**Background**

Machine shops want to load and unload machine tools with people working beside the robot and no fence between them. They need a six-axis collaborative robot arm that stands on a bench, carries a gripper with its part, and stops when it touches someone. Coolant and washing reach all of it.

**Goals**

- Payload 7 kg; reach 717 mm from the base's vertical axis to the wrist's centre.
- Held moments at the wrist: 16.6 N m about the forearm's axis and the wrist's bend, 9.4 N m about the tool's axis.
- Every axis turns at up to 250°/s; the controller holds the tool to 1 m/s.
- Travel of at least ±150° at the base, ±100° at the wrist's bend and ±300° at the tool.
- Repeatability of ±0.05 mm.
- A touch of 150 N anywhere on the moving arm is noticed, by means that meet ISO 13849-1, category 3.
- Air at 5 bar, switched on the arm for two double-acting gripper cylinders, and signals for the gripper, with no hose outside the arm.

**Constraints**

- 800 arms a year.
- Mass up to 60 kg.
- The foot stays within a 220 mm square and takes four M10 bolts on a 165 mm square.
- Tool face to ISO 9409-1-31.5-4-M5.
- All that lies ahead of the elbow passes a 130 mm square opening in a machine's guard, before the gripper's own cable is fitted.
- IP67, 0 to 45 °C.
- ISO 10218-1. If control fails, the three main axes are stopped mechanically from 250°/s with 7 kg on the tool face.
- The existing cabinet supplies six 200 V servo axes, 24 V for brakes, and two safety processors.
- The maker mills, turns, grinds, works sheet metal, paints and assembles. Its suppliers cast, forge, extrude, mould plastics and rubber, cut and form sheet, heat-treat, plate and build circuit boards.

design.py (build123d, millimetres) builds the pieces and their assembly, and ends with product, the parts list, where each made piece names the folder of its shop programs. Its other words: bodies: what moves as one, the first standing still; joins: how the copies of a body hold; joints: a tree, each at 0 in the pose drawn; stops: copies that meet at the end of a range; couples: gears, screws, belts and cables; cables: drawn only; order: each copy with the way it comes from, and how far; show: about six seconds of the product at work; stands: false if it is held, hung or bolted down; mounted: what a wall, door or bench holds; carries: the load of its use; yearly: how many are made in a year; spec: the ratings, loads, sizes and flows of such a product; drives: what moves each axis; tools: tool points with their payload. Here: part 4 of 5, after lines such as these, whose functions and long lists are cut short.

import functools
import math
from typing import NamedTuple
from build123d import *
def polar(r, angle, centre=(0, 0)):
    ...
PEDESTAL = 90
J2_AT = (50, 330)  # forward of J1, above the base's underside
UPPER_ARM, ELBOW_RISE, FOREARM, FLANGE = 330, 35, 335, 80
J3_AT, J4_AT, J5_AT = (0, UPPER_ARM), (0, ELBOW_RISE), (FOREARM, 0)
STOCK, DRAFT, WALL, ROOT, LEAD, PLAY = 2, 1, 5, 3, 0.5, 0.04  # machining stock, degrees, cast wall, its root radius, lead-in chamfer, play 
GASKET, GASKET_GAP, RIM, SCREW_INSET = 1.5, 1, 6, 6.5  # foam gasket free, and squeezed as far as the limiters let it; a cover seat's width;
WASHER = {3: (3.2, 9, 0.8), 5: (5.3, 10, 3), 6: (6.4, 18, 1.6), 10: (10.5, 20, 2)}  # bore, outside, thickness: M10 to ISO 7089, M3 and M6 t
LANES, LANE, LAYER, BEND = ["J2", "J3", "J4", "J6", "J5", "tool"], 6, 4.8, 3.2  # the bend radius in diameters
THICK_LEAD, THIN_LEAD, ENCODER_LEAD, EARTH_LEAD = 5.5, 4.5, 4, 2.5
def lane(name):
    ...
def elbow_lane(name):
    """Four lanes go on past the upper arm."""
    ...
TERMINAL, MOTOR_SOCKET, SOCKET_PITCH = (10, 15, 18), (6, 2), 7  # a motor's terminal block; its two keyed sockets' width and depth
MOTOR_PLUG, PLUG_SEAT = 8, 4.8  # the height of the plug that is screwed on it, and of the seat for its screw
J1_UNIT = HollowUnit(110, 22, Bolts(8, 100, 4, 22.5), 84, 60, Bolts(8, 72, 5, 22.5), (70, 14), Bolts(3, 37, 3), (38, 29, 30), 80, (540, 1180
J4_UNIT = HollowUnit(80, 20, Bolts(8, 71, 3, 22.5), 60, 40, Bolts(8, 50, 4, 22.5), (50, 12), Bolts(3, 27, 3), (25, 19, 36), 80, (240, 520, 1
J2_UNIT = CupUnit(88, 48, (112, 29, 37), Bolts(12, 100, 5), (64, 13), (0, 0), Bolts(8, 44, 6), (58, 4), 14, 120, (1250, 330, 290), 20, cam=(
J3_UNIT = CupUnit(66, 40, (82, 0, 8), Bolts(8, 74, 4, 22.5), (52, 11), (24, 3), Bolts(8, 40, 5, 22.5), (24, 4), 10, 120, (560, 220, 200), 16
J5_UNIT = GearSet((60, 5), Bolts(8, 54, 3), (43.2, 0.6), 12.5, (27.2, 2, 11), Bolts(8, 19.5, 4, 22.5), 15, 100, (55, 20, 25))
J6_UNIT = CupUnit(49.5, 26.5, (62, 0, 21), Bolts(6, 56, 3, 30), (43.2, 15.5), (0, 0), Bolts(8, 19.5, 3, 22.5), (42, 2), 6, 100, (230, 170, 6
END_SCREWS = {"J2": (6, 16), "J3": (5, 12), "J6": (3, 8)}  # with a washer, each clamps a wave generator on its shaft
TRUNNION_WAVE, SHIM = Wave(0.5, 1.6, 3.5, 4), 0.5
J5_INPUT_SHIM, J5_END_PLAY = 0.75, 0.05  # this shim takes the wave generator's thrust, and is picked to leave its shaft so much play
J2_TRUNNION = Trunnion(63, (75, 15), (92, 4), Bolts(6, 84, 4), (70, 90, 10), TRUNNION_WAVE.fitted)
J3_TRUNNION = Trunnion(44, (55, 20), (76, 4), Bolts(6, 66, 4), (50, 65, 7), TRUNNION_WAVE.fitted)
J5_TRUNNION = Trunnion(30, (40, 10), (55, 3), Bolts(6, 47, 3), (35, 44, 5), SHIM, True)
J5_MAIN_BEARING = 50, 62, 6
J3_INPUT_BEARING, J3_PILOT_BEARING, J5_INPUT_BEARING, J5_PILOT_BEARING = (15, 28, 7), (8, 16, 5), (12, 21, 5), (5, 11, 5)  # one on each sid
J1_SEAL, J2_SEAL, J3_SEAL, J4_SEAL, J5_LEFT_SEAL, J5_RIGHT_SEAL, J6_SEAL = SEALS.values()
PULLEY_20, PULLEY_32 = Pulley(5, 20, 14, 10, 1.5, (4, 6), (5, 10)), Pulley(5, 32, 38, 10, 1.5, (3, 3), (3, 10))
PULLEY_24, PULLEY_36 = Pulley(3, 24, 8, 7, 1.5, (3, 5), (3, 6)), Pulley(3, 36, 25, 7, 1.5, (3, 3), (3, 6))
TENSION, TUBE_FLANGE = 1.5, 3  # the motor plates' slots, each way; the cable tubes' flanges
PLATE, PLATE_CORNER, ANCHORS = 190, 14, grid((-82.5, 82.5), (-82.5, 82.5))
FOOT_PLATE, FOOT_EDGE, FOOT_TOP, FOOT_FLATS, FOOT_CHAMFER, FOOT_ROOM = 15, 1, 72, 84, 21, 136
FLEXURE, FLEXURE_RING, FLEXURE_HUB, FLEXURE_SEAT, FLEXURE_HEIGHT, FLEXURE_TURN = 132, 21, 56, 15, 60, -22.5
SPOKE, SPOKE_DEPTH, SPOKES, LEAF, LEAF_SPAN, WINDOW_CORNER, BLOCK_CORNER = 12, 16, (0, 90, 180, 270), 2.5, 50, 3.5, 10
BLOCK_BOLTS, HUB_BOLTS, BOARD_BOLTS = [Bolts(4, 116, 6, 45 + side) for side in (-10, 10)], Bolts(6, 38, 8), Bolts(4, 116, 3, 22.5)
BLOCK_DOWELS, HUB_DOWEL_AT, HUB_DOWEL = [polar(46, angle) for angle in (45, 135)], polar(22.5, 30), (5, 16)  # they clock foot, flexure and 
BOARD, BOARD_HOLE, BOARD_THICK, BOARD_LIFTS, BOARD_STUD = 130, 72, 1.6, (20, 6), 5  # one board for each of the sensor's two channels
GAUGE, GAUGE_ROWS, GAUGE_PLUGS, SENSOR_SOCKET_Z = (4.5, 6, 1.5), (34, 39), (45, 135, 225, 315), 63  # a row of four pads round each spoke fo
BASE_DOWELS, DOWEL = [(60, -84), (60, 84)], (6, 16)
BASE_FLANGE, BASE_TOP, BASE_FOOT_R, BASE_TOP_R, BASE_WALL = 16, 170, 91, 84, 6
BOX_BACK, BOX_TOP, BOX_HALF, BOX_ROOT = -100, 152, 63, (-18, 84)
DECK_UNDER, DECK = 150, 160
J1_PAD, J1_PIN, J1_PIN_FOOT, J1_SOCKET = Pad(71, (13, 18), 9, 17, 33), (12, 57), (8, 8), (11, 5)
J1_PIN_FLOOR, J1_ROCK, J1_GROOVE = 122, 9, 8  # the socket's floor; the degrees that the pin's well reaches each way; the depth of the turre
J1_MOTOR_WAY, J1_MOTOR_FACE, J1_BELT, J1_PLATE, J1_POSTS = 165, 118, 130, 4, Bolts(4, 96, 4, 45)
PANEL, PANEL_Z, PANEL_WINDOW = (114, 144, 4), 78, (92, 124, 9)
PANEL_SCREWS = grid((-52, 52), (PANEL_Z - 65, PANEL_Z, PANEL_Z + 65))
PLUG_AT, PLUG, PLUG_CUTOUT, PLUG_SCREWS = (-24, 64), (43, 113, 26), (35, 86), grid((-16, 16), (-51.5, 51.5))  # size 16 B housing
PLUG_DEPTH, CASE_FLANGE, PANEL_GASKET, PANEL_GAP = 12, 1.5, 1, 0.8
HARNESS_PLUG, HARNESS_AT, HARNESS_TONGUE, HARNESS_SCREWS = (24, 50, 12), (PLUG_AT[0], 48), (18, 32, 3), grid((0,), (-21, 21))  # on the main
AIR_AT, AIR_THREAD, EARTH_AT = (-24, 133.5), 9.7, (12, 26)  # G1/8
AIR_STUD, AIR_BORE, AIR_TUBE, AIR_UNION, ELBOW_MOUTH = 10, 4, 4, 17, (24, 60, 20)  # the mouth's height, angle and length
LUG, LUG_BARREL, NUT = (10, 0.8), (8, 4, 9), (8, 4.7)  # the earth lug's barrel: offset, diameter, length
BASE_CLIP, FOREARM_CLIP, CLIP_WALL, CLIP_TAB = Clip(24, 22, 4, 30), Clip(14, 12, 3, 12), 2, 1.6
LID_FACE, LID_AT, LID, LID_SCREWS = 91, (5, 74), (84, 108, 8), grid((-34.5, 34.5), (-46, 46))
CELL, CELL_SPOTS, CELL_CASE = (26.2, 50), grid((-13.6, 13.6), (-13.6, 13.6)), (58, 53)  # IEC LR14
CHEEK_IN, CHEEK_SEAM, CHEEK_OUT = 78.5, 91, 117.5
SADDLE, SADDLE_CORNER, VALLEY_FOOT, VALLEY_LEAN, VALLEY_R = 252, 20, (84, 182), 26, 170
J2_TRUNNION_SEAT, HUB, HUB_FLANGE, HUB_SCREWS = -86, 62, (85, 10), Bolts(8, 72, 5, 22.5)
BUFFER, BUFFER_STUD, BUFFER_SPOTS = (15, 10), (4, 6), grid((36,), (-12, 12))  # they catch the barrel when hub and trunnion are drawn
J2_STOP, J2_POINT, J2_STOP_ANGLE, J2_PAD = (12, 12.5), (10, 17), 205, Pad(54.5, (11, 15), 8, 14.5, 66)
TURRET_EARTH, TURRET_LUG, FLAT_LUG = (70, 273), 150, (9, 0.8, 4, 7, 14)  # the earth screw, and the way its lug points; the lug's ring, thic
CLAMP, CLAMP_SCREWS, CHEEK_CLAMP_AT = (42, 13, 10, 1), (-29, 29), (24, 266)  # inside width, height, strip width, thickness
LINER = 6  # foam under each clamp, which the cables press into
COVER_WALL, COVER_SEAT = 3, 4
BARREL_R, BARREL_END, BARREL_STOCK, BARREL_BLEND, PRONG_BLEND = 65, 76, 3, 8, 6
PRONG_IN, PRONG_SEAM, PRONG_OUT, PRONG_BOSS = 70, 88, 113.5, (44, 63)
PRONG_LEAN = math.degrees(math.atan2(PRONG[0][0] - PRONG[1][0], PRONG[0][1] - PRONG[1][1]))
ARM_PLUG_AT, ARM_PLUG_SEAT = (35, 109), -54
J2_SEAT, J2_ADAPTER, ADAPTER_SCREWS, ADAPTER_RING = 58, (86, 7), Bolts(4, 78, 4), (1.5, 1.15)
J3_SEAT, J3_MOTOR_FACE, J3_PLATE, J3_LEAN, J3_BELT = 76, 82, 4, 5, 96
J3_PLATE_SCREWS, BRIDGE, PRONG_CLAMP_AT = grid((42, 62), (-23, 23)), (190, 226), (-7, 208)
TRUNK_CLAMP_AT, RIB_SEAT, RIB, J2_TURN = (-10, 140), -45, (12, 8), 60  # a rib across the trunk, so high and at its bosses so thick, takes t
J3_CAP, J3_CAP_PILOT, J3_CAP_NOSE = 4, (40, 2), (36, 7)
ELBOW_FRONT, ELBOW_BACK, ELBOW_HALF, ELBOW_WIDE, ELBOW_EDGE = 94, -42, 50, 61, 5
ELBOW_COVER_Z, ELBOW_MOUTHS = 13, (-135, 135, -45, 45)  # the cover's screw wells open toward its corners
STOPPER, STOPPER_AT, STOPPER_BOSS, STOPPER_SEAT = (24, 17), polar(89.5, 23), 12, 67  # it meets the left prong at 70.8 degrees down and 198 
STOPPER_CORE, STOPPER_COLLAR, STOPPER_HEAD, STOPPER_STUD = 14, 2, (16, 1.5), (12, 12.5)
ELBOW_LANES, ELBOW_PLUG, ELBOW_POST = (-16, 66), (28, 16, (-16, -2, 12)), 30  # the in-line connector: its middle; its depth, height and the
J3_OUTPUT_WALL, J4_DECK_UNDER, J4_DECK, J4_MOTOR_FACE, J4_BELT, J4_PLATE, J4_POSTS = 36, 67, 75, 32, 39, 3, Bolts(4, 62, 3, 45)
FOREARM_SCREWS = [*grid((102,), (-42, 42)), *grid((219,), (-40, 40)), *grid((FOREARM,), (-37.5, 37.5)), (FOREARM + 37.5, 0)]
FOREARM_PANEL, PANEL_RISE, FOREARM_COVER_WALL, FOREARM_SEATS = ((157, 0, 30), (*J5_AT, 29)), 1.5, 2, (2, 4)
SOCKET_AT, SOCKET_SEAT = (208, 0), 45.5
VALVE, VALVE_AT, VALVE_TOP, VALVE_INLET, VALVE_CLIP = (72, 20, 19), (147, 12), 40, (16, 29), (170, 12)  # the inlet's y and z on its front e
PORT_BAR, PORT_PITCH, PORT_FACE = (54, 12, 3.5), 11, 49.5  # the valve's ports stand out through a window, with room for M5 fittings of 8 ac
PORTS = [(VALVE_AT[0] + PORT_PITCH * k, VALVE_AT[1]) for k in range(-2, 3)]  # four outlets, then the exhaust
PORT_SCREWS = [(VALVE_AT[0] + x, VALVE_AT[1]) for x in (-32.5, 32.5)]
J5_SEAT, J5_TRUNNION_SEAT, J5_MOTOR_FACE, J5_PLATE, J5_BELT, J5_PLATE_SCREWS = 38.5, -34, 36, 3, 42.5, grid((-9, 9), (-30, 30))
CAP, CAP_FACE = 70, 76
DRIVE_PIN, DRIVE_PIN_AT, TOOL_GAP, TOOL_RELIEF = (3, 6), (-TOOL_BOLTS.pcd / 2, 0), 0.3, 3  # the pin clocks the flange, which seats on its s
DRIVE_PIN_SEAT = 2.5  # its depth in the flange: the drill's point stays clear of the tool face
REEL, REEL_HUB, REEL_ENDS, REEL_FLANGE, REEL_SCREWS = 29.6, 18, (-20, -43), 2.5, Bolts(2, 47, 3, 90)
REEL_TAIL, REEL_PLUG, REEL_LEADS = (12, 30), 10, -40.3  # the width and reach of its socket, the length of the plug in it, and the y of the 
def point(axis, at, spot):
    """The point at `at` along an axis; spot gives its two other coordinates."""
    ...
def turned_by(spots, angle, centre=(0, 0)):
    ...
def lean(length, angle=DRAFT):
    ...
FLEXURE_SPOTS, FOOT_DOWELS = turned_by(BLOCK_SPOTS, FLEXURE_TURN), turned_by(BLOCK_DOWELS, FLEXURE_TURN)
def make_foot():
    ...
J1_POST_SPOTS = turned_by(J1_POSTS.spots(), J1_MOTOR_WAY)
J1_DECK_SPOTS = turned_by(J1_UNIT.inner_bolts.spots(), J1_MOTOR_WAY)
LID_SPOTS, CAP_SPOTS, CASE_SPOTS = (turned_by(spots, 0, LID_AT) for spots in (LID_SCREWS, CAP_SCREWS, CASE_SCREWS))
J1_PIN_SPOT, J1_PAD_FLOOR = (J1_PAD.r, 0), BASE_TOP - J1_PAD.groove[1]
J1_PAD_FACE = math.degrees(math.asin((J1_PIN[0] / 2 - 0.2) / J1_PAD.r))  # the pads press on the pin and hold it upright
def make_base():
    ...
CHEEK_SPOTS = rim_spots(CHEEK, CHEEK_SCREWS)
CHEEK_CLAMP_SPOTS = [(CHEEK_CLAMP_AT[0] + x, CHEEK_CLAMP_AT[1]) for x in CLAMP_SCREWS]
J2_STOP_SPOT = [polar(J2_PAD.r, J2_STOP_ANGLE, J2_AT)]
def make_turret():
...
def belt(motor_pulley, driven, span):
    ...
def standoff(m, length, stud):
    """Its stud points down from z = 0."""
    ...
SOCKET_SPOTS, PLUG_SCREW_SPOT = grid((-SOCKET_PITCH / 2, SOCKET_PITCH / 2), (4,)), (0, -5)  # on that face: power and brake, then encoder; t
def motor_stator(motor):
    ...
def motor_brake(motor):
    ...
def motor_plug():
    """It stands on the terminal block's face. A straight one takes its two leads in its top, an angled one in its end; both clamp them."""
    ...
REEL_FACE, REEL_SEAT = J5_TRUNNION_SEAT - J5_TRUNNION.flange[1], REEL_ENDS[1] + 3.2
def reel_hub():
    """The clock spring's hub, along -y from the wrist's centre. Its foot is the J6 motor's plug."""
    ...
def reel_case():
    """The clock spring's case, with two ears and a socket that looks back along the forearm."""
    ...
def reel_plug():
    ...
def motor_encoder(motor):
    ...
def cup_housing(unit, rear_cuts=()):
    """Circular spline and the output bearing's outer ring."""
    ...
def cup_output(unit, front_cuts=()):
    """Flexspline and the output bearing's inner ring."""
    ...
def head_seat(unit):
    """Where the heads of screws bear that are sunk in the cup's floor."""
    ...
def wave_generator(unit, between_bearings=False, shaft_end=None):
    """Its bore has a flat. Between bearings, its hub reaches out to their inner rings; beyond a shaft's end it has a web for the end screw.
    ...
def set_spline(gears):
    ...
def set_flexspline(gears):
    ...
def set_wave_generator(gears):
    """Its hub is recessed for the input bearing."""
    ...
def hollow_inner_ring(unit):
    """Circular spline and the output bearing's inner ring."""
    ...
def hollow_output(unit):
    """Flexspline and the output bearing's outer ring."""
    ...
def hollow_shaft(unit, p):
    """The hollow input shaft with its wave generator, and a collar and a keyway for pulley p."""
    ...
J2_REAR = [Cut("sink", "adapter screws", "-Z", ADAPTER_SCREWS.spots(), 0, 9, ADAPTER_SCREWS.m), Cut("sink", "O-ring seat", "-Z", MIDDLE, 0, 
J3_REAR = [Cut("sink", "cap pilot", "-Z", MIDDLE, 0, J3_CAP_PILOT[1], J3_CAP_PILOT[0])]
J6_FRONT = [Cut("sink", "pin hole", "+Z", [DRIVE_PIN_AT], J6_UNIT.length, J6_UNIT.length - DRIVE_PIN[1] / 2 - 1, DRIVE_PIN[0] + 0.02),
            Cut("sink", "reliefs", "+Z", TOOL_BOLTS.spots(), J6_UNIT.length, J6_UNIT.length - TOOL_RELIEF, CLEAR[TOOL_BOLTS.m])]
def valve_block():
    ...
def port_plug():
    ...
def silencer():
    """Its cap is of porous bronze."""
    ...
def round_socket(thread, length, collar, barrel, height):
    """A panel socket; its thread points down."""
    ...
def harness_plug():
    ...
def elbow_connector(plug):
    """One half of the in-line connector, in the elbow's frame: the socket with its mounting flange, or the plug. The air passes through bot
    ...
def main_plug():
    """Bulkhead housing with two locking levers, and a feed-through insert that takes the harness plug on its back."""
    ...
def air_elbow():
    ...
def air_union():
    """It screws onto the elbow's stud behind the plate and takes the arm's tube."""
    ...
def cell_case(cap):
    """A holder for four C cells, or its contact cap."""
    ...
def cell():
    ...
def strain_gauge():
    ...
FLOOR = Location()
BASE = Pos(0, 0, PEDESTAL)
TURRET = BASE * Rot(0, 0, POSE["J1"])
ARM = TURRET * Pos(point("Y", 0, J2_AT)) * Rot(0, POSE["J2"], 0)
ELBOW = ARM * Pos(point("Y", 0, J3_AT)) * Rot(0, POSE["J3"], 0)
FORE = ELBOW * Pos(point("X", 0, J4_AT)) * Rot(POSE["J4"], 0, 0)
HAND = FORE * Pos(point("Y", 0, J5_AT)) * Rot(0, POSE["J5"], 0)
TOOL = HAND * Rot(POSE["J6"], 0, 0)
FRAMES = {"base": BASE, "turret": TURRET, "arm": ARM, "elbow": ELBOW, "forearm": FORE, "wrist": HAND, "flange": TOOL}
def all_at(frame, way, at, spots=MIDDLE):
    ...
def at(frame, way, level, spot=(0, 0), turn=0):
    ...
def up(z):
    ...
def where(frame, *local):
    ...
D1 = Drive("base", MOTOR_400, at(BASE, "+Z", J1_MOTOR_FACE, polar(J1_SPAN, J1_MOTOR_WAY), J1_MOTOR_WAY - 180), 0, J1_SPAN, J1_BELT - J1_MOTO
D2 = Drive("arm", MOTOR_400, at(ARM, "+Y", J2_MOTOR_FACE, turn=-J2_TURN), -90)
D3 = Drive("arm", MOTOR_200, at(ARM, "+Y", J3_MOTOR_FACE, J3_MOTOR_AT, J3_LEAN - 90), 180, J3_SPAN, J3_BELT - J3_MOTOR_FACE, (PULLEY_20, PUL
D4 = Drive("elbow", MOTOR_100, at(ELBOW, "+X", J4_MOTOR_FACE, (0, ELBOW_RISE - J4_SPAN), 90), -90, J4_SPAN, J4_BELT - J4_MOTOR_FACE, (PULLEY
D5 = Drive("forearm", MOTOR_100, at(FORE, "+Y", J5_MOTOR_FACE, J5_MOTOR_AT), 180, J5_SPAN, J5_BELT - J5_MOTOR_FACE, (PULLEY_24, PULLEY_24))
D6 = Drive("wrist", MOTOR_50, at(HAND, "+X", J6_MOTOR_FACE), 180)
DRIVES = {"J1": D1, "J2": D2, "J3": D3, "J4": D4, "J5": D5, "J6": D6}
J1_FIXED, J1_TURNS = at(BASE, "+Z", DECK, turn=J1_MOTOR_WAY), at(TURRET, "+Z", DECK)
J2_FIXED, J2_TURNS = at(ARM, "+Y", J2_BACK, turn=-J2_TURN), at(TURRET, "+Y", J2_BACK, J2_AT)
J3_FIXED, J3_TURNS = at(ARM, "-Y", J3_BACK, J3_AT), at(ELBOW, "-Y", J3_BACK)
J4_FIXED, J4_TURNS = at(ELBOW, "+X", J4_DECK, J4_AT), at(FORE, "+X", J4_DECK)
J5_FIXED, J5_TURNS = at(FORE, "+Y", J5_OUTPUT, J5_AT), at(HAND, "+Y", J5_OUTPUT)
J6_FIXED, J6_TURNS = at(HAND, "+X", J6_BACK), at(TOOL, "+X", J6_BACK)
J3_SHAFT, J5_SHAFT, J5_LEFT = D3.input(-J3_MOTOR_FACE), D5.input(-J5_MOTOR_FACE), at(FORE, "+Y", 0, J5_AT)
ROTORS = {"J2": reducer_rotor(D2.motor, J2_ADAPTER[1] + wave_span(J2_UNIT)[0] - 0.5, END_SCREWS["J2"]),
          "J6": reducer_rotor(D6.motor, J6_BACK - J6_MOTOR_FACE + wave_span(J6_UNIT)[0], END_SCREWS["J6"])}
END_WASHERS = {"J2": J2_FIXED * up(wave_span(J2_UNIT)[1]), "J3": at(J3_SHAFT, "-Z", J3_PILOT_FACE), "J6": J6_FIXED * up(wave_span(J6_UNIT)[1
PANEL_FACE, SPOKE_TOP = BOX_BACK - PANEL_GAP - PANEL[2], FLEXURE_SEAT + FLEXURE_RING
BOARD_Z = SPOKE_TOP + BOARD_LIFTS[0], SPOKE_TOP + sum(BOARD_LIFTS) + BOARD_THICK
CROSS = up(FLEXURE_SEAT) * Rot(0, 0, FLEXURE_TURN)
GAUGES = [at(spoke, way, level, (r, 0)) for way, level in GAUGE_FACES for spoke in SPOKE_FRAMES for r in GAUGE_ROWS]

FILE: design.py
J1_PADS = [at(BASE, "+Z", J1_PAD_FLOOR, turn=J1_PAD_FACE), at(BASE, "-Z", J1_PAD_FLOOR + J1_PAD.height, turn=J1_PAD_FACE)]
J2_PADS = [at(ARM, "+Y", J2_PAD_FLOOR - J2_PAD.height, turn=-J2_PAD_FACES[0]), at(ARM, "-Y", J2_PAD_FLOOR, turn=J2_PAD_FACES[1])]
PINS, WRIST_CENTRE = PANEL_FACE + PLUG_DEPTH, FORE * Pos(point("Y", 0, J5_AT))
HARNESS_SEAT, TURRET_LUG_AT = at(BASE, "+X", PINS, HARNESS_AT), at(TURRET, "-Y", -CHEEK_SEAM, TURRET_EARTH, TURRET_LUG)
ARM_COVERS = [at(ARM, "-Y", -PRONG_SEAM, J3_AT, -PRONG_LEAN), at(ARM, "+Y", PRONG_SEAM, J3_AT, 180 + PRONG_LEAN)]
FOREARM_COVERS = [at(FORE, "-Y", RIGHT_SEAM), at(FORE, "+Y", LEFT_SEAM)]
SHOULDER_COVER, ELBOW_CAP, BATTERY_LID = at(TURRET, "-Y", -CHEEK_SEAM), at(ELBOW, "-X", ELBOW_BACK, (0, ELBOW_COVER_Z), 180), at(BASE, "+Y", LID_FACE, LID_AT)
SQUEEZED, GASKET_SINK = up(GASKET_GAP), up((GASKET_GAP - GASKET) / 2)
PANEL_BACK, VALVE_UNDER = BOX_BACK - PANEL_GAP, VALVE_TOP - VALVE[2]
CLAMPS = [at(TURRET, "-Y", -CHEEK_SEAM, CHEEK_CLAMP_AT), at(ARM, "-Y", -J3_MOTOR_FACE, PRONG_CLAMP_AT), at(ARM, "-Y", RIB_SEAT, TRUNK_CLAMP_AT)]
BASE_CLIP_AT, FOREARM_CLIP_AT = at(BASE, "+Z", J1_MOTOR_FACE - BASE_CLIP.standoff, J1_POST_SPOTS[0]), at(FORE, "+Z", VALVE_UNDER - FOREARM_CLIP.standoff, VALVE_CLIP)


# Each cover's body, thread, the thickness under its screws' heads, and the screws' places on its seat
COVERS = {
    "Battery lid": ("base", 4, COVER_WALL, all_at(BATTERY_LID, "+Z", 0, LID_SCREWS)),
    "Shoulder cover": ("turret", 4, COVER_SEAT, all_at(SHOULDER_COVER, "+Z", 0, CHEEK_SPOTS)),
    "Right arm cover": ("arm", 4, COVER_SEAT, all_at(ARM_COVERS[0], "+Z", 0, ARM_COVER_SPOTS)),
    "Left arm cover": ("arm", 4, COVER_SEAT, all_at(ARM_COVERS[1], "+Z", 0, ARM_COVER_SPOTS)),
    "Elbow cover": ("elbow", 4, COVER_WALL, all_at(ELBOW_CAP, "+Z", 0, ELBOW_COVER_SPOTS)),
    "Right forearm cover": ("forearm", 3, FOREARM_SEATS[0], all_at(FOREARM_COVERS[0], "+Z", 0, FOREARM_SCREWS)),
    "Left forearm cover": ("forearm", 3, FOREARM_SEATS[1], all_at(FOREARM_COVERS[1], "+Z", 0, FOREARM_SCREWS)),
}


def limiters(cover):
    _, m, seat, places = COVERS[cover]
    return [place * limiter(m, seat) for place in places]


def cover_screws(cover, length):
    body, m, seat, places = COVERS[cover]
    return body, m, length, [place * up(GASKET_GAP + seat) for place in places]


def motor_screws(drive, length):
    return drive.body, drive.motor.bolts.m, length, all_at(drive.place, "-Z", -drive.motor.flange, drive.motor.bolts.spots())


def plug_screw(drive):
    return drive.body, 3, 12, all_at(drive.terminal(), "+Z", PLUG_SEAT, [PLUG_SCREW_SPOT])


def end_screw(axis, body):
    m, length = END_SCREWS[axis]
    return body, m, length, [END_WASHERS[axis] * up(WASHER[m][2])]


# Every socket screw: its body, thread, length and places. Those in the drives and the stops are of class 12.9 and go in with thread locker; none of it comes near the plastic covers.
# Machined flanges, the valve block and every thread that passes an outer wall are bedded in sealant
SCREWS = {
    "Flexure screw": ("base", 6, 35, all_at(FLOOR, "+Z", SPOKE_TOP, FLEXURE_SPOTS)),
    "Board screw": ("base", 3, 5, all_at(FLOOR, "+Z", BOARD_Z[1] + BOARD_THICK, BOARD_BOLTS.spots())),
    "Sensor plate screw": ("base", 8, 20, all_at(BASE, "+Z", -9, HUB_BOLTS.spots())),
    "Base bolt": ("base", 10, 30, all_at(BASE, "+Z", BASE_FLANGE, ANCHORS)),
    "Connector plate screw": ("base", 4, 12, all_at(BASE, "-X", PANEL_FACE, PANEL_SCREWS)),
    "Plug screw": ("base", 4, 8, all_at(BASE, "-X", PANEL_FACE - 4, turned_by(PLUG_SCREWS, 0, PLUG_AT))),
    "Earth screw": ("base", 5, 10, all_at(BASE, "-X", PANEL_FACE, [EARTH_AT])),
    "Harness plug screw": ("base", 3, 12, all_at(HARNESS_SEAT, "+Z", PLUG_SEAT, HARNESS_SCREWS)),
    "Cell case screw": ("base", 3, 8, all_at(BASE, "+Y", LID_FACE + CASE_FLANGE, CASE_SPOTS)),
    "Cell cap screw": ("base", 3, 8, all_at(BASE, "+Y", LID_FACE + 2 * CASE_FLANGE, CAP_SPOTS)),
    "Battery lid screw": cover_screws("Battery lid", 10),
    "J1 deck screw": ("base", 5, 20, all_at(BASE, "-Z", DECK_UNDER, J1_DECK_SPOTS)),
    "J1 plate screw": ("base", 4, 12, all_at(BASE, "-Z", J1_MOTOR_FACE, J1_POST_SPOTS[1:])),
    "Base clip screw": ("base", BASE_CLIP.m, 8, all_at(BASE_CLIP_AT, "-Z", -CLIP_TAB)),
    "J1 motor screw": motor_screws(D1, 12),
    "J1 ring screw": ("turret", 4, 25, all_at(J1_TURNS, "-Z", 3 + J1_UNIT.bolts.m, J1_UNIT.bolts.spots())),
    "J1 tube screw": ("turret", 3, 8, all_at(TURRET, "+Z", J1_NECK + TUBE_FLANGE, J1_UNIT.tube_bolts.spots())),
    "J2 cheek screw": ("turret", 5, 16, all_at(TURRET, "+Y", HUB_SEAT + 4.5, HUB_SCREWS.spots(J2_AT))),
    "J2 output screw": ("turret", 6, 35, all_at(TURRET, "+Y", HUB_SEAT + HUB_SINK, J2_UNIT.output_bolts.spots(J2_AT))),
    "J2 trunnion screw": ("turret", 4, 12, all_at(TURRET, "-Y", J2_TRUNNION_SEAT - J2_TRUNNION.flange[1], J2_TRUNNION.bolts.spots(J2_AT))),
    "Turret earth screw": ("turret", 4, 8, all_at(TURRET_LUG_AT, "+Z", FLAT_LUG[1])),
    "Cheek clamp screw": ("turret", 4, 8, all_at(TURRET, "-Y", -CHEEK_SEAM - CLAMP[3], CHEEK_CLAMP_SPOTS)),
    "Shoulder cover screw": cover_screws("Shoulder cover", 12),
    "J2 reducer screw": ("arm", 5, 20, all_at(J2_FIXED, "+Z", J2_UNIT.flange[2], J2_UNIT.bolts.spots())),
    "J2 adapter screw": ("arm", 4, 14, all_at(D2.place, "-Z", 0, ADAPTER_SCREWS.spots())),
    "J2 motor screw": motor_screws(D2, 12),
    "J2 end screw": end_screw("J2", "J2 rotor"),
    "J3 reducer screw": ("arm", 4, 20, all_at(J3_FIXED, "-Z", -J3_CAP, J3_UNIT.bolts.spots())),
    "J3 plate screw": ("arm", 4, 12, all_at(ARM, "+Y", J3_MOTOR_FACE + J3_PLATE, J3_PLATE_SPOTS)),
    "J3 motor screw": motor_screws(D3, 12),
    "J3 end screw": end_screw("J3", "J3 input"),
    "J3 trunnion screw": ("arm", 4, 12, all_at(ARM, "-Y", -J3_SEAT - J3_TRUNNION.flange[1], J3_TRUNNION.bolts.spots(J3_AT))),
    "Prong clamp screw": ("arm", 4, 8, all_at(ARM, "-Y", -J3_MOTOR_FACE - CLAMP[3], PRONG_CLAMP_SPOTS)),
    "Trunk clamp screw": ("arm", 4, 8, all_at(ARM, "-Y", RIB_SEAT - CLAMP[3], TRUNK_CLAMP_SPOTS)),
    "Equipment screw": ("arm", 4, 8, all_at(ARM, "-Y", ARM_PLUG_SEAT, [ARM_PLUG_AT])),
    "Right arm cover screw": cover_screws("Right arm cover", 12),
    "Left arm cover screw": cover_screws("Left arm cover", 12),
    "J3 output screw": ("elbow", 5, 16, all_at(ELBOW, "-Y", J3_OUTPUT_WALL, J3_UNIT.output_bolts.spots())),
    "J4 deck screw": ("elbow", 4, 16, all_at(ELBOW, "-X", J4_DECK_UNDER, J4_UNIT.inner_bolts.spots(J4_AT))),
    "J4 plate screw": ("elbow", 3, 10, all_at(ELBOW, "-X", J4_MOTOR_FACE, J4_PLATE_SPOTS)),
    "Elbow socket screw": ("elbow", 3, 8, all_at(ELBOW, "-X", J4_MOTOR_FACE - ELBOW_POST - 2, ELBOW_POSTS)),
    "J4 motor screw": motor_screws(D4, 8),
    "Elbow cover screw": cover_screws("Elbow cover", 10),
    "J4 ring screw": ("forearm", 3, 20, all_at(J4_TURNS, "-Z", 3 + J4_UNIT.bolts.m, J4_UNIT.bolts.spots())),
    "J4 tube screw": ("forearm", 3, 8, all_at(FORE, "+X", J4_NECK + TUBE_FLANGE, J4_UNIT.tube_bolts.spots())),
    "Valve screw": ("forearm", 3, 12, all_at(FORE, "+Z", VALVE_TOP + 6, PORT_SCREWS)),
    "Forearm clip screw": ("forearm", FOREARM_CLIP.m, 8, all_at(FOREARM_CLIP_AT, "-Z", -CLIP_TAB)),
    "J5 spline screw": ("forearm", 3, 12, all_at(J5_LEFT, "+Z", J5_CAP_TOP, J5_UNIT.bolts.spots())),
    "J5 cap screw": ("forearm", 3, 8, all_at(J5_LEFT, "+Z", J5_CAP_TOP, J5_CAP_SCREWS)),
    "J5 plate screw": ("forearm", 3, 10, all_at(FORE, "+Y", J5_MOTOR_FACE + J5_PLATE, J5_PLATE_SPOTS)),
    "J5 motor screw": motor_screws(D5, 8),
    "J5 trunnion screw": ("forearm", 3, 8, all_at(FORE, "-Y", J5_TRUNNION_SEAT - J5_TRUNNION.flange[1], J5_TRUNNION.bolts.spots(J5_AT))),
    "Right forearm cover screw": cover_screws("Right forearm cover", 8),
    "Left forearm cover screw": cover_screws("Left forearm cover", 10),
    "J5 output screw": ("wrist", 4, 8, all_at(J5_TURNS, "+Z", J5_UNIT.boss[1], J5_UNIT.output_bolts.spots())),
    "J6 motor screw": motor_screws(D6, 10),
    "J6 end screw": end_screw("J6", "J6 rotor"),
    "J6 plug screw": ("wrist", 3, 30, all_at(HAND, "-Y", REEL_SEAT, [PLUG_SCREW_SPOT[::-1]])),
    "J6 reel screw": ("forearm", 3, 5, all_at(WRIST_CENTRE, "-Y", REEL_FACE - REEL_FLANGE, REEL_SCREWS.spots())),
    "J6 reducer screw": ("wrist", 3, 35, all_at(HAND, "+X", CAP_SEAT, J6_UNIT.bolts.spots())),
    "Tool flange screw": ("flange", 3, 10, all_at(J6_TURNS, "-Z", head_seat(J6_UNIT), J6_UNIT.output_bolts.spots())),
    **{f"{axis} plug screw": plug_screw(drive) for axis, drive in DRIVES.items() if drive is not D6},
}
FLUSH = ["J5 trunnion screw"]  # countersunk, as the clock spring's socket lies over them


def screws(name):
    _, m, length, places = SCREWS[name]
    return [place * (countersunk_screw if name in FLUSH else cap_screw)(m, length) for place in places]


if __name__ == "__main__":
    arm_cover, arm_gasket, forearm_gasket, clamp, liner = make_arm_cover(), make_arm_gasket(), make_forearm_gasket(), make_harness_clamp(), make_clamp_liner()
    pulley_20, pulley_24, board = make_pulley_20(), make_pulley_24(), make_sensor_board()
    assembly = Compound(children=[
        FLOOR * make_foot(),  # Foot-1
        *[place * plain_ring(*WASHER[10]) for place in all_at(FLOOR, "+Z", FOOT_PLATE - STOCK, ANCHORS)],  # Anchor washer
        *[place * anchor_bolt() for place in all_at(FLOOR, "+Z", FOOT_PLATE, ANCHORS)],  # Anchor bolt
        *[place * dowel(*DOWEL) for place in all_at(FLOOR, "+Z", FLEXURE_SEAT - DOWEL[1] / 2, FOOT_DOWELS)],  # Foot dowel
        CROSS * make_sensor_flexure(),  # Sensor flexure-1
        at(FLOOR, "+Z", FLEXURE_SEAT + FLEXURE_HEIGHT - HUB_DOWEL[1] / 2, HUB_DOWEL_AT) * dowel(*HUB_DOWEL),  # Hub dowel-1
        *[place * strain_gauge() for place in GAUGES],  # Strain gauge
        *[place * standoff(3, BOARD_LIFTS[0], BOARD_STUD) for place in all_at(FLOOR, "+Z", SPOKE_TOP, BOARD_BOLTS.spots())],  # Board standoff
        *[place * standoff(3, BOARD_LIFTS[1], BOARD_STUD) for place in all_at(FLOOR, "+Z", BOARD_Z[0] + BOARD_THICK, BOARD_BOLTS.spots())],  # Upper board standoff
        *[up(z) * board for z in BOARD_Z],  # Sensor board
        at(FLOOR, "-X", 3 - FOOT_FLATS, (0, SENSOR_SOCKET_Z)) * round_socket(12, 11, 15, 12, 14),  # Sensor socket-1
        up(FOOT_TOP) * make_sensor_seal(),  # Sensor seal-1
        up(PEDESTAL - PLATE_THICK) * make_sensor_plate(),  # Sensor plate-1
        *[place * dowel(*DOWEL) for place in all_at(BASE, "+Z", -DOWEL[1] / 2, BASE_DOWELS)],  # Dowel
        *[place * plain_ring(*WASHER[10]) for place in all_at(BASE, "+Z", BASE_FLANGE - STOCK, ANCHORS)],  # Base washer
        BASE * make_base(),  # Base-1
        at(BASE, "+X", PANEL_BACK + (PANEL_GAP - PANEL_GASKET) / 2, (0, PANEL_Z)) * make_connector_gasket(),  # Connector gasket-1
        at(BASE, "+X", PANEL_FACE, (0, PANEL_Z)) * make_connector_plate(),  # Connector plate-1
        at(BASE, "-X", PANEL_FACE, PLUG_AT) * main_plug(),  # Main plug-1
        HARNESS_SEAT * harness_plug(),  # Harness plug-1
        at(BASE, "-X", PANEL_FACE, AIR_AT) * air_elbow(),  # Air elbow-1
        at(BASE, "+X", PANEL_BACK, AIR_AT) * air_union(),  # Air union-1
        at(BASE, "+X", PANEL_BACK, EARTH_AT) * earth_lug(),  # Earth lug-1
        at(BASE, "+X", PANEL_BACK + LUG[1], EARTH_AT) * earth_nut(),  # Earth nut-1
        BATTERY_LID * cell_case(False),  # Cell case-1
        *[place * cell() for place in all_at(BATTERY_LID, "+Z", CASE_FLANGE - CELL[1], CELL_SPOTS)],  # Cell
        BATTERY_LID * up(CASE_FLANGE) * cell_case(True),  # Cell cap-1
        BATTERY_LID * GASKET_SINK * make_battery_gasket(),  # Battery gasket-1
        BATTERY_LID * SQUEEZED * make_battery_lid(),  # Battery lid-1
        at(BASE, "-Z", BASE_TOP) * lip_seal(J1_SEAL),  # J1 seal-1
        at(BASE, "+Z", J1_PIN_FLOOR, J1_PIN_SPOT) * make_j1_stop_pin(),  # J1 stop pin-1
        *[place * make_j1_stop_pad() for place in J1_PADS],  # J1 stop pad
        J1_FIXED * turned(hollow_inner_ring(J1_UNIT)),  # J1 circular spline-1
        J1_TURNS * turned(hollow_output(J1_UNIT)),  # J1 flexspline-1
        D1.input(DECK - J1_MOTOR_FACE) * turned(hollow_shaft(J1_UNIT, PULLEY_32)),  # J1 wave generator-1
        at(TURRET, "+Z", J1_NECK) * make_j1_cable_tube(),  # J1 cable tube-1
        *[place * standoff(4, DECK_UNDER - J1_MOTOR_FACE - J1_PLATE, 8) for place in all_at(BASE, "-Z", DECK_UNDER, J1_POST_SPOTS)],  # J1 standoff
        D1.place * make_j1_motor_plate(),  # J1 motor plate-1
        at(BASE, "-Z", J1_MOTOR_FACE, J1_POST_SPOTS[0]) * standoff(BASE_CLIP.m, BASE_CLIP.standoff, 10),  # Base clip standoff-1
        BASE_CLIP_AT * cable_clip(BASE_CLIP),  # Base clip-1
        D1.driven_pulley() * make_pulley_32(),  # Pulley 32-1
        TURRET * make_turret(),  # Turret-1
        at(TURRET, "+Y", HUB_SEAT, J2_AT) * make_shoulder_hub(),  # Shoulder hub-1
        at(TURRET, "-Y", J2_TRUNNION_SEAT, J2_AT) * make_j2_trunnion(),  # J2 trunnion-1
        at(TURRET, "-Y", -CHEEK_SEAM, *J2_STOP_SPOT) * stop_screw(),  # J2 stop screw-1
        TURRET_LUG_AT * flat_lug(),  # Turret earth lug-1
        *[place * clamp for place in CLAMPS],  # Harness clamp
        *[place * up(CLAMP[1] - LINER) * liner for place in CLAMPS],  # Clamp liner
        *[place * buffer(BUFFER, BUFFER_STUD) for place in all_at(TURRET, "+Z", SADDLE, BUFFER_SPOTS)],  # Buffer
        SHOULDER_COVER * GASKET_SINK * make_shoulder_gasket(),  # Shoulder gasket-1
        SHOULDER_COVER * SQUEEZED * make_shoulder_cover(),  # Shoulder cover-1
        ARM * make_upper_arm(),  # Upper arm-1
        *[place * make_j2_stop_pad() for place in J2_PADS],  # J2 stop pad
        J2_FIXED * cup_housing(J2_UNIT, J2_REAR),  # J2 circular spline-1
        J2_TURNS * turned(cup_output(J2_UNIT)),  # J2 flexspline-1
        J2_FIXED * wave_generator(J2_UNIT, shaft_end=D2.motor.shaft[1] - J2_ADAPTER[1]),  # J2 wave generator-1
        END_WASHERS["J2"] * plain_ring(*WASHER[END_SCREWS["J2"][0]]),  # J2 end washer-1
        D2.place * make_j2_motor_adapter(),  # J2 motor adapter-1
        J2_FIXED * up(ADAPTER_RING[1] / 2) * o_ring(J2_UNIT.back[0], ADAPTER_RING[0]),  # J2 O-ring-1
        at(ARM, "+Y", J2_BEARING_FACE) * bearing_ring(J2_TRUNNION.bearing, True),  # J2 bearing outer-1
        at(ARM, "+Y", J2_BEARING_FACE) * bearing_ring(J2_TRUNNION.bearing, False),  # J2 bearing inner-1
        at(TURRET, "+Y", J2_BEARING_FACE - J2_TRUNNION.washer, J2_AT) * trunnion_washer(J2_TRUNNION),  # J2 wave washer-1
        at(ARM, "+Y", -BARREL_END) * lip_seal(J2_SEAL),  # J2 seal-1
        J3_FIXED * cup_housing(J3_UNIT, J3_REAR),  # J3 circular spline-1
        J3_TURNS * turned(cup_output(J3_UNIT)),  # J3 flexspline-1
        D3.input(J3_BACK - J3_MOTOR_FACE) * Rot(180, 0, 0) * wave_generator(J3_UNIT, True),  # J3 wave generator-1
        at(ARM, "+Y", J3_BACK, J3_AT) * make_j3_bearing_cap(),  # J3 bearing cap-1
        J3_SHAFT * make_j3_input_shaft(),  # J3 input shaft-1
        J3_SHAFT * up(J3_INPUT_FACE) * bearing_ring(J3_INPUT_BEARING, True),  # J3 input bearing outer-1
        J3_SHAFT * up(J3_INPUT_FACE) * bearing_ring(J3_INPUT_BEARING, False),  # J3 input bearing inner-1
        J3_SHAFT * up(J3_PILOT_FACE) * bearing_ring(J3_PILOT_BEARING, True),  # J3 pilot bearing outer-1
        J3_SHAFT * up(J3_PILOT_FACE) * bearing_ring(J3_PILOT_BEARING, False),  # J3 pilot bearing inner-1
        END_WASHERS["J3"] * plain_ring(*WASHER[END_SCREWS["J3"][0]]),  # J3 end washer-1
        D3.place * make_j3_motor_plate(),  # J3 motor plate-1
        at(ARM, "-Y", -J3_SEAT, J3_AT) * make_j3_trunnion(),  # J3 trunnion-1
        *[place * GASKET_SINK * arm_gasket for place in ARM_COVERS],  # Arm gasket
        *[place * SQUEEZED * arm_cover for place in ARM_COVERS],  # Arm cover
        ELBOW * make_elbow_housing(),  # Elbow housing-1
        at(ELBOW, "+Y", J3_BEARING_FACE) * bearing_ring(J3_TRUNNION.bearing, True),  # J3 bearing outer-1
        at(ELBOW, "+Y", J3_BEARING_FACE) * bearing_ring(J3_TRUNNION.bearing, False),  # J3 bearing inner-1
        at(ARM, "+Y", J3_BEARING_FACE - J3_TRUNNION.washer, J3_AT) * trunnion_washer(J3_TRUNNION),  # J3 wave washer-1

        at(ELBOW, "+Y", -ELBOW_WIDE) * lip_seal(J3_SEAL),  # J3 seal-1
        at(ELBOW, "+Y", STOPPER_SEAT, STOPPER_AT) * stopper_pin(),  # Stopper pin-1
        at(ELBOW, "+Y", STOPPER_SEAT + STOPPER_COLLAR, STOPPER_AT) * stopper_sleeve(),  # Stopper-1
        at(ELBOW, "-X", ELBOW_FRONT, J4_AT) * lip_seal(J4_SEAL),  # J4 seal-1
        J4_FIXED * turned(hollow_inner_ring(J4_UNIT)),  # J4 circular spline-1
        J4_TURNS * turned(hollow_output(J4_UNIT)),  # J4 flexspline-1
        D4.input(J4_DECK - J4_MOTOR_FACE) * turned(hollow_shaft(J4_UNIT, PULLEY_36)),  # J4 wave generator-1
        at(FORE, "+X", J4_NECK) * make_j4_cable_tube(),  # J4 cable tube-1
        *[place * standoff(3, J4_DECK_UNDER - J4_MOTOR_FACE - J4_PLATE, 6) for place in all_at(ELBOW, "-X", J4_DECK_UNDER, J4_POSTS.spots(J4_AT))],  # J4 standoff
        D4.place * make_j4_motor_plate(),  # J4 motor plate-1
        *[place * standoff(3, ELBOW_POST, 10) for place in all_at(ELBOW, "-X", J4_MOTOR_FACE, ELBOW_POSTS)],  # Elbow socket standoff
        ELBOW * elbow_connector(False),  # Elbow socket-1
        ELBOW * elbow_connector(True),  # Elbow plug-1
        D4.driven_pulley() * make_pulley_36(),  # Pulley 36-1
        ELBOW_CAP * GASKET_SINK * make_elbow_gasket(),  # Elbow gasket-1
        ELBOW_CAP * SQUEEZED * make_elbow_cover(),  # Elbow cover-1
        FORE * make_forearm(),  # Forearm-1
        at(FORE, "+Z", VALVE_TOP, VALVE_AT) * valve_block(),  # Valve block-1
        *[place * port_plug() for place in all_at(FORE, "+Z", PORT_FACE, PORTS[:-1])],  # Port plug
        at(FORE, "+Z", PORT_FACE, PORTS[-1]) * silencer(),  # Silencer-1
        at(FORE, "-Z", VALVE_UNDER, VALVE_CLIP) * standoff(FOREARM_CLIP.m, FOREARM_CLIP.standoff, 6),  # Forearm clip standoff-1
        FOREARM_CLIP_AT * cable_clip(FOREARM_CLIP),  # Forearm clip-1
        at(FORE, "+Z", SOCKET_SEAT, SOCKET_AT) * round_socket(16, 10, 24, 21, 17),  # Tool socket-1
        J5_FIXED * turned(set_spline(J5_UNIT)),  # J5 circular spline-1
        J5_TURNS * turned(set_flexspline(J5_UNIT)),  # J5 flexspline-1
        J5_FIXED * turned(set_wave_generator(J5_UNIT)),  # J5 wave generator-1
        J5_LEFT * make_j5_bearing_sleeve(),  # J5 bearing sleeve-1
        J5_LEFT * make_j5_bearing_cap(),  # J5 bearing cap-1
        J5_SHAFT * make_j5_input_shaft(),  # J5 input shaft-1
        at(J5_SHAFT, "-Z", J5_SHIM_SEAT) * plain_ring(J5_PILOT_BEARING[0] + 0.1, J5_NECK, J5_INPUT_SHIM),  # J5 input shim-1
        J5_LEFT * up(J5_INPUT_FACE) * bearing_ring(J5_INPUT_BEARING, True),  # J5 input bearing outer-1
        J5_LEFT * up(J5_INPUT_FACE) * bearing_ring(J5_INPUT_BEARING, False),  # J5 input bearing inner-1
        J5_LEFT * up(J5_PILOT_FLOOR) * bearing_ring(J5_PILOT_BEARING, True),  # J5 pilot bearing outer-1
        J5_LEFT * up(J5_PILOT_FLOOR) * bearing_ring(J5_PILOT_BEARING, False),  # J5 pilot bearing inner-1
        J5_LEFT * up(J5_MAIN_FLOOR) * bearing_ring(J5_MAIN_BEARING, True),  # J5 main bearing outer-1
        J5_LEFT * up(J5_MAIN_FLOOR) * bearing_ring(J5_MAIN_BEARING, False),  # J5 main bearing inner-1
        at(HAND, "-Y", WRIST_LEFT) * lip_seal(J5_LEFT_SEAL),  # J5 left seal-1
        D5.place * make_j5_motor_plate(),  # J5 motor plate-1
        at(FORE, "-Y", J5_TRUNNION_SEAT, J5_AT) * make_j5_trunnion(),  # J5 trunnion-1
        *[place * GASKET_SINK * forearm_gasket for place in FOREARM_COVERS],  # Forearm gasket
        FOREARM_COVERS[0] * SQUEEZED * make_right_forearm_cover(),  # Right forearm cover-1
        FOREARM_COVERS[1] * SQUEEZED * make_left_forearm_cover(),  # Left forearm cover-1
        HAND * make_wrist_body(),  # Wrist body-1
        at(HAND, "+Y", J5_BEARING_FACE) * bearing_ring(J5_TRUNNION.bearing, True),  # J5 bearing outer-1
        at(HAND, "+Y", J5_BEARING_FACE) * bearing_ring(J5_TRUNNION.bearing, False),  # J5 bearing inner-1
        at(FORE, "-Y", J5_BEARING_FACE, J5_AT) * plain_ring(J5_TRUNNION.bearing[0] + 0.1, J5_TRUNNION.spigot[0], SHIM),  # J5 shim-1
        at(HAND, "+Y", WRIST_RIGHT) * lip_seal(J5_RIGHT_SEAL),  # J5 right seal-1
        HAND * reel_hub(),  # J6 plug-1
        WRIST_CENTRE * reel_case(),  # J6 reel-1
        WRIST_CENTRE * reel_plug(),  # J6 reel plug-1
        at(HAND, "+X", 0) * make_j6_motor_adapter(),  # J6 motor adapter-1
        J6_FIXED * cup_housing(J6_UNIT),  # J6 circular spline-1
        J6_TURNS * turned(cup_output(J6_UNIT, J6_FRONT)),  # J6 flexspline-1
        J6_FIXED * wave_generator(J6_UNIT),  # J6 wave generator-1
        END_WASHERS["J6"] * plain_ring(*WASHER[END_SCREWS["J6"][0]]),  # J6 end washer-1
        at(HAND, "+X", 0) * make_wrist_cap(),  # Wrist cap-1
        at(HAND, "-X", CAP_FACE) * lip_seal(J6_SEAL),  # J6 seal-1
        at(TOOL, "+X", J6_OUTPUT) * make_tool_flange(),  # Tool flange-1
        at(at(TOOL, "+X", J6_OUTPUT), "+Z", TOOL_GAP + DRIVE_PIN_SEAT - DRIVE_PIN[1], DRIVE_PIN_AT) * dowel(*DRIVE_PIN),  # Drive pin-1
        *[place * pulley_20 for place in (D1.motor_pulley(), D3.motor_pulley(), D3.driven_pulley())],  # Pulley 20
        *[place * pulley_24 for place in (D4.motor_pulley(), D5.motor_pulley(), D5.driven_pulley())],  # Pulley 24
        D1.case() * motor_stator(D1.motor),  # J1 motor-1
        D1.place * turned(D1.rotor()),  # J1 rotor-1
        D1.case() * motor_brake(D1.motor),  # J1 brake-1
        D1.case() * motor_encoder(D1.motor),  # J1 encoder-1
        D1.terminal() * motor_plug(),  # J1 plug-1
        D1.motor_pulley() * up(0.5) * belt(*D1.pulleys, D1.span),  # J1 belt-1
        D1.motor_pulley() * parallel_key(D1.pulleys[0]),  # J1 motor key-1
        D1.driven_pulley() * parallel_key(D1.pulleys[1]),  # J1 input key-1
        D1.set_screw(0) * set_screw(*D1.pulleys[0].set_screw),  # J1 motor set screw-1
        D1.set_screw(1) * set_screw(*D1.pulleys[1].set_screw),  # J1 input set screw-1
        D2.case() * motor_stator(D2.motor),  # J2 motor-1
        D2.place * turned(ROTORS["J2"]),  # J2 rotor-1
        D2.case() * motor_brake(D2.motor),  # J2 brake-1
        D2.case() * motor_encoder(D2.motor),  # J2 encoder-1
        D2.terminal() * motor_plug(),  # J2 plug-1
        D3.case() * motor_stator(D3.motor),  # J3 motor-1
        D3.place * turned(D3.rotor()),  # J3 rotor-1
        D3.case() * motor_brake(D3.motor),  # J3 brake-1
        D3.case() * motor_encoder(D3.motor),  # J3 encoder-1
        D3.terminal() * motor_plug(),  # J3 plug-1
        D3.motor_pulley() * up(0.5) * belt(*D3.pulleys, D3.span),  # J3 belt-1
        D3.motor_pulley() * parallel_key(D3.pulleys[0]),  # J3 motor key-1
        D3.driven_pulley() * parallel_key(D3.pulleys[1]),  # J3 input key-1
        D3.set_screw(0) * set_screw(*D3.pulleys[0].set_screw),  # J3 motor set screw-1
        D3.set_screw(1) * set_screw(*D3.pulleys[1].set_screw),  # J3 input set screw-1
        D4.case() * motor_stator(D4.motor),  # J4 motor-1
        D4.place * turned(D4.rotor()),  # J4 rotor-1
        D4.case() * motor_brake(D4.motor),  # J4 brake-1
        D4.case() * motor_encoder(D4.motor),  # J4 encoder-1
        D4.terminal() * motor_plug(),  # J4 plug-1
        D4.motor_pulley() * up(0.5) * belt(*D4.pulleys, D4.span),  # J4 belt-1
        D4.motor_pulley() * parallel_key(D4.pulleys[0]),  # J4 motor key-1
        D4.driven_pulley() * parallel_key(D4.pulleys[1]),  # J4 input key-1
        D4.set_screw(0) * set_screw(*D4.pulleys[0].set_screw),  # J4 motor set screw-1
        D4.set_screw(1) * set_screw(*D4.pulleys[1].set_screw),  # J4 input set screw-1
        D5.case() * motor_stator(D5.motor),  # J5 motor-1
        D5.place * turned(D5.rotor()),  # J5 rotor-1
        D5.case() * motor_brake(D5.motor),  # J5 brake-1
        D5.case() * motor_encoder(D5.motor),  # J5 encoder-1
        D5.terminal() * motor_plug(),  # J5 plug-1
        D5.motor_pulley() * up(0.5) * belt(*D5.pulleys, D5.span),  # J5 belt-1
        D5.motor_pulley() * parallel_key(D5.pulleys[0]),  # J5 motor key-1
        D5.driven_pulley() * parallel_key(D5.pulleys[1]),  # J5 input key-1
        D5.set_screw(0) * set_screw(*D5.pulleys[0].set_screw),  # J5 motor set screw-1
        D5.set_screw(1) * set_screw(*D5.pulleys[1].set_screw),  # J5 input set screw-1
        D6.case() * motor_stator(D6.motor),  # J6 motor-1
        D6.place * turned(ROTORS["J6"]),  # J6 rotor-1
        D6.case() * motor_brake(D6.motor),  # J6 brake-1
        D6.case() * motor_encoder(D6.motor),  # J6 encoder-1
        *limiters("Battery lid"),  # Battery lid limiter
        *limiters("Shoulder cover"),  # Shoulder cover limiter
        *limiters("Right arm cover"),  # Right arm cover limiter
        *limiters("Left arm cover"),  # Left arm cover limiter
        *limiters("Elbow cover"),  # Elbow cover limiter
        *limiters("Right forearm cover"),  # Right forearm cover limiter
        *limiters("Left forearm cover"),  # Left forearm cover limiter
        *screws("Flexure screw"),  # Flexure screw
        *screws("Board screw"),  # Board screw
        *screws("Sensor plate screw"),  # Sensor plate screw
        *screws("Base bolt"),  # Base bolt
        *screws("Connector plate screw"),  # Connector plate screw
        *screws("Plug screw"),  # Plug screw
        *screws("Earth screw"),  # Earth screw
        *screws("Harness plug screw"),  # Harness plug screw
        *screws("Cell case screw"),  # Cell case screw
        *screws("Cell cap screw"),  # Cell cap screw
        *screws("Battery lid screw"),  # Battery lid screw
        *screws("J1 deck screw"),  # J1 deck screw
        *screws("J1 plate screw"),  # J1 plate screw
        *screws("Base clip screw"),  # Base clip screw
        *screws("J1 motor screw"),  # J1 motor screw
        *screws("J1 plug screw"),  # J1 plug screw
        *screws("J1 ring screw"),  # J1 ring screw
        *screws("J1 tube screw"),  # J1 tube screw
        *screws("J2 cheek screw"),  # J2 cheek screw
        *screws("J2 output screw"),  # J2 output screw
        *screws("J2 trunnion screw"),  # J2 trunnion screw
        *screws("Turret earth screw"),  # Turret earth screw
        *screws("Cheek clamp screw"),  # Cheek clamp screw
        *screws("Shoulder cover screw"),  # Shoulder cover screw
        *screws("J2 reducer screw"),  # J2 reducer screw
        *screws("J2 adapter screw"),  # J2 adapter screw
        *screws("J2 motor screw"),  # J2 motor screw
        *screws("J2 plug screw"),  # J2 plug screw
        *screws("J2 end screw"),  # J2 end screw
        *screws("J3 reducer screw"),  # J3 reducer screw
        *screws("J3 plate screw"),  # J3 plate screw
        *screws("J3 motor screw"),  # J3 motor screw
        *screws("J3 plug screw"),  # J3 plug screw
        *screws("J3 end screw"),  # J3 end screw
        *screws("J3 trunnion screw"),  # J3 trunnion screw
        *screws("Prong clamp screw"),  # Prong clamp screw
        *screws("Trunk clamp screw"),  # Trunk clamp screw
        *screws("Equipment screw"),  # Equipment screw
        *screws("Right arm cover screw"),  # Right arm cover screw
        *screws("Left arm cover screw"),  # Left arm cover screw
        *screws("J3 output screw"),  # J3 output screw
        *screws("J4 deck screw"),  # J4 deck screw
        *screws("J4 plate screw"),  # J4 plate screw
        *screws("Elbow socket screw"),  # Elbow socket screw
        *screws("J4 motor screw"),  # J4 motor screw
        *screws("J4 plug screw"),  # J4 plug screw
        *screws("Elbow cover screw"),  # Elbow cover screw
        *screws("J4 ring screw"),  # J4 ring screw
        *screws("J4 tube screw"),  # J4 tube screw
        *screws("Valve screw"),  # Valve screw
        *screws("Forearm clip screw"),  # Forearm clip screw
        *screws("J5 spline screw"),  # J5 spline screw
        *screws("J5 cap screw"),  # J5 cap screw
        *screws("J5 plate screw"),  # J5 plate screw
        *screws("J5 motor screw"),  # J5 motor screw
        *screws("J5 plug screw"),  # J5 plug screw
        *screws("J5 trunnion screw"),  # J5 trunnion screw
        *screws("Right forearm cover screw"),  # Right forearm cover screw
        *screws("Left forearm cover screw"),  # Left forearm cover screw
        *screws("J5 output screw"),  # J5 output screw
        *screws("J6 motor screw"),  # J6 motor screw
        *screws("J6 end screw"),  # J6 end screw
        *screws("J6 plug screw"),  # J6 plug screw
        *screws("J6 reel screw"),  # J6 reel screw
        *screws("J6 reducer screw"),  # J6 reducer screw
        *screws("Tool flange screw"),  # Tool flange screw
    ])


# ---- The harness. A run is a list of (body, corner); each corner is rounded to the cable's bend radius.
J4_RING, J4_RING_R = {"J6": (210, 150), "J5": (270, 90), "tool": (330, 30)}, 4.7  # where each pair lies in the J4 tube
CLIP_Y, CLIP_Z, HARNESS_FACE = J1_POST_SPOTS[0][1] - BASE_CLIP.offset, J1_MOTOR_FACE - BASE_CLIP.drop, PINS + HARNESS_PLUG[2]
# The bundle's middle line in the base: down from the J1 tube, round a loop that takes J1's twist, through the clip, and in a hairpin of slack over the floor to the harness plug
BASE_WAY = [(0, 0, J1_MOTOR_FACE), (0, 0, CLIP_Z), (52, 0, CLIP_Z), (52, CLIP_Y, CLIP_Z), (-72, CLIP_Y, CLIP_Z), (-72, CLIP_Y, 13), (50, CLIP_Y, 13), (50, 16, 13),
            (-12, HARNESS_AT[0] + 1, 13), (-52, HARNESS_AT[0] + 1, 43), (HARNESS_FACE, HARNESS_AT[0] + 1, 43)]
TRUNK_Y, VALVE_END = RIB_SEAT - THICK_LEAD / 2, VALVE_AT[0] + VALVE[0] / 2


def run(body, *corners):
    return [(body, where(FRAMES[body], *corner)) for corner in corners]


def beside(way, offset):
    """The corners of a lead that keeps its place in a bundle, from this offset at the start of the way."""
    corners, offset = [Vector(corner) for corner in way], Vector(offset)
    found = [corners[0] + offset]
    for before, here, after in zip(corners, corners[1:], corners[2:]):
        coming, going = (here - before).normalized(), (after - here).normalized()
        offset -= coming * (offset.dot(going) / (1 + coming.dot(going)))
        found.append(here + offset)
        offset -= going * offset.dot(going)
    return [tuple(corner) for corner in (*found, corners[-1] + offset)]


def cable(d, corners, finish="black plastic"):
    (first, start), (last, end) = corners[0], corners[-1]
    through = [[first, start, (corners[1][1] - start).normalized()]]
    for (_, before), (body, here), (_, after) in zip(corners, corners[1:], corners[2:]):
        coming, going = (here - before).normalized(), (after - here).normalized()
        reach = lean(BEND * d, coming.get_angle(going) / 2)
        through += [[body, here - coming * reach, coming], [body, here + going * reach, going]] if reach > 0.2 else [[body, here, going]]
    return {"d": d, "finish": finish, "through": through + [[last, end, (end - corners[-2][1]).normalized()]]}


def pair(power, way):
    """A motor's two leads; way gives the run of a layer."""
    return [cable(power, way(0)), cable(ENCODER_LEAD, way(1), "dark grey plastic")]


def tool_pair(way):
    """The tool lead, and the polyurethane air tube 4 x 2.5."""
    return [cable(THIN_LEAD, way(0), "grey plastic"), cable(AIR_TUBE, way(1), "blue plastic")]


def to_motor(drive, layer, lead):
    """The last straight, into the motor's plug."""
    u, v = SOCKET_SPOTS[layer]
    return [(drive.body, where(drive.terminal(), *((u, -TERMINAL[2] / 2 - out, MOTOR_PLUG / 2) if drive.angled else (u, v, MOTOR_PLUG + out)))) for out in (lead, 0)]


def from_floor(side, lift, *rest):
    """What stays in the base leaves the harness plug on top of the bundle, and has a loop of slack of its own."""
    return run("base", *beside([*BASE_WAY[:-5:-1], (22, 56, 13)], (0, side, 11 + lift)), *rest)


def to_cheek(u, v, x, out, start=None):
    """From the harness plug up through J1, at u and v in the bundle, and on up the right cheek through its clamp."""
    low = beside(BASE_WAY, (u, v, 0))[::-1]
    return (run("base", *(start(low) if start else low))
            + run("turret", (u, v, 228 + v), (u, -31, 228 + v), (CHEEK_CLAMP_AT[0] + x, -65, 230 - out), (CHEEK_CLAMP_AT[0] + x, -CHEEK_SEAM - THICK_LEAD / 2 - out, 230 - out)))


def from_union(low):
    """The air tube comes down from its union and joins the bundle."""
    return [(PANEL_BACK + AIR_UNION, *AIR_AT), (-66, *AIR_AT), (-66, low[1][1] - 3, 76), (-48, low[1][1] - 3, 50), *low[2:]]


def to_trunk(name, layer):
    """On through the J2 trunnion, over the encoder, and up the trunk through its clamp."""
    column, row = divmod(LANES.index(name), 2)
    x, out = lane(name), LAYER * layer
    z = math.sqrt((23.8 + out) ** 2 - x**2)
    return (to_cheek(5.6 * (column - 1), LAYER * (1.5 - 2 * row - layer), x, out, from_union if (name, layer) == ("tool", 1) else None)
            + run("turret", (CHEEK_CLAMP_AT[0] + x, -CHEEK_SEAM - THICK_LEAD / 2 - out, 278))
            + [("turret", where(ARM, x - 9, -101.5 - out, -14)), ("turret", where(ARM, x, -101.5 - out, z))]
            + run("arm", *[(x + shift, TRUNK_Y - out, level) for shift, level in ((0, z), (0, 60), (TRUNK_CLAMP_AT[0], 120))]))


def over_rib(name, layer, low):
    """After the trunk's clamp, the leads of J2 and J3 turn down again."""
    x, out = TRUNK_CLAMP_AT[0] + lane(name), LAYER * layer
    return to_trunk(name, layer) + run("arm", (x, TRUNK_Y - out, 165 + out), (x, out - 11, 165 + out), (x, out - 11, low))


def to_elbow(name, layer):
    """On up the right prong, through its clamp, a bow of slack and the J3 trunnion, to the elbow's socket."""
    x, out, rise, (middle, level) = elbow_lane(name), LAYER * layer, LAYER * (layer - 0.5), ELBOW_LANES
    return (to_trunk(name, layer) + run("arm", (TRUNK_CLAMP_AT[0] + lane(name), TRUNK_Y - out, 155 - out / 2),
                                        *[(PRONG_CLAMP_AT[0] + x, -J3_MOTOR_FACE - THICK_LEAD / 2 - out, z) for z in (188 - out / 2, 228)],
                                        (x + 20, -96 - out, 268), (x, -96 - out, 304), (x, -96 - out, UPPER_ARM + rise), (x, -78, UPPER_ARM + rise))
            + run("elbow", (x, -55, rise), (x, -34 - rise, rise), (middle + x, -34 - rise, level + rise), (middle + x, ELBOW_PLUG[2][0], level + rise)))


def from_elbow(name, layer):
    """Out of the elbow's plug."""
    (middle, level), out = ELBOW_LANES, LAYER * (0.5 - layer)
    return run("elbow", *[(middle + elbow_lane(name), y, level + out) for y in (ELBOW_PLUG[2][2], 33 + out)])


def to_forearm(name, layer):
    """Round a loop in the back of the elbow, through the J4 tube, and on to the forearm's clip."""
    x, (y, z) = ELBOW_LANES[0] + elbow_lane(name) - 20, polar(J4_RING_R, J4_RING[name][layer])
    return (from_elbow(name, layer) + run("elbow", (x, 33 + LAYER * (0.5 - layer), ELBOW_RISE + z), (x, y, ELBOW_RISE + z), (J4_MOTOR_FACE - 10, y, ELBOW_RISE + z))
            + run("forearm", (VALVE_CLIP[0] + 6, y, z)))


def to_reel(layer):
    """Past the J5 motor to the clock spring; these leads don't move."""
    (y, z), end = polar(J4_RING_R, J4_RING["J6"][layer]), FOREARM - REEL_TAIL[1] - REEL_PLUG
    return to_forearm("J6", layer) + run("forearm", (186, y - 1, z), (207, REEL_LEADS, z - 21), (250, REEL_LEADS, z - 21), (280, REEL_LEADS, z), (end, REEL_LEADS, z))


def gauge_leads(spoke, plug, channel):
    """Three links join a row's four pads round the spoke, and a lead goes from the top one up through the boards' bore to its own board."""
    r, edge, top = GAUGE_ROWS[channel], GAUGE[1] / 2, BOARD_Z[channel] + BOARD_THICK + 2
    y, z = SPOKE / 2 + GAUGE[2] / 2, SPOKE_DEPTH / 2 + GAUGE[2] / 2
    links = [cable(0.4, [("base", where(spoke, r, side * u, end * v)) for u, v in ((edge, z), (y, z), (y, edge))], "red plastic") for side, end in ((1, 1), (-1, 1), (1, -1))]
    rise = [where(spoke, r, 0, SPOKE_DEPTH / 2 + GAUGE[2] + up) for up in (0, 5)]
    way = [Vector(*polar(radius, plug + 4 * channel - 2), level) for radius, level in ((32, BOARD_Z[0] - 5), (32, top), (BOARD_HOLE / 2 + 1, top))]
    return [*links, cable(1, [("base", corner) for corner in rise + way], "red plastic")]
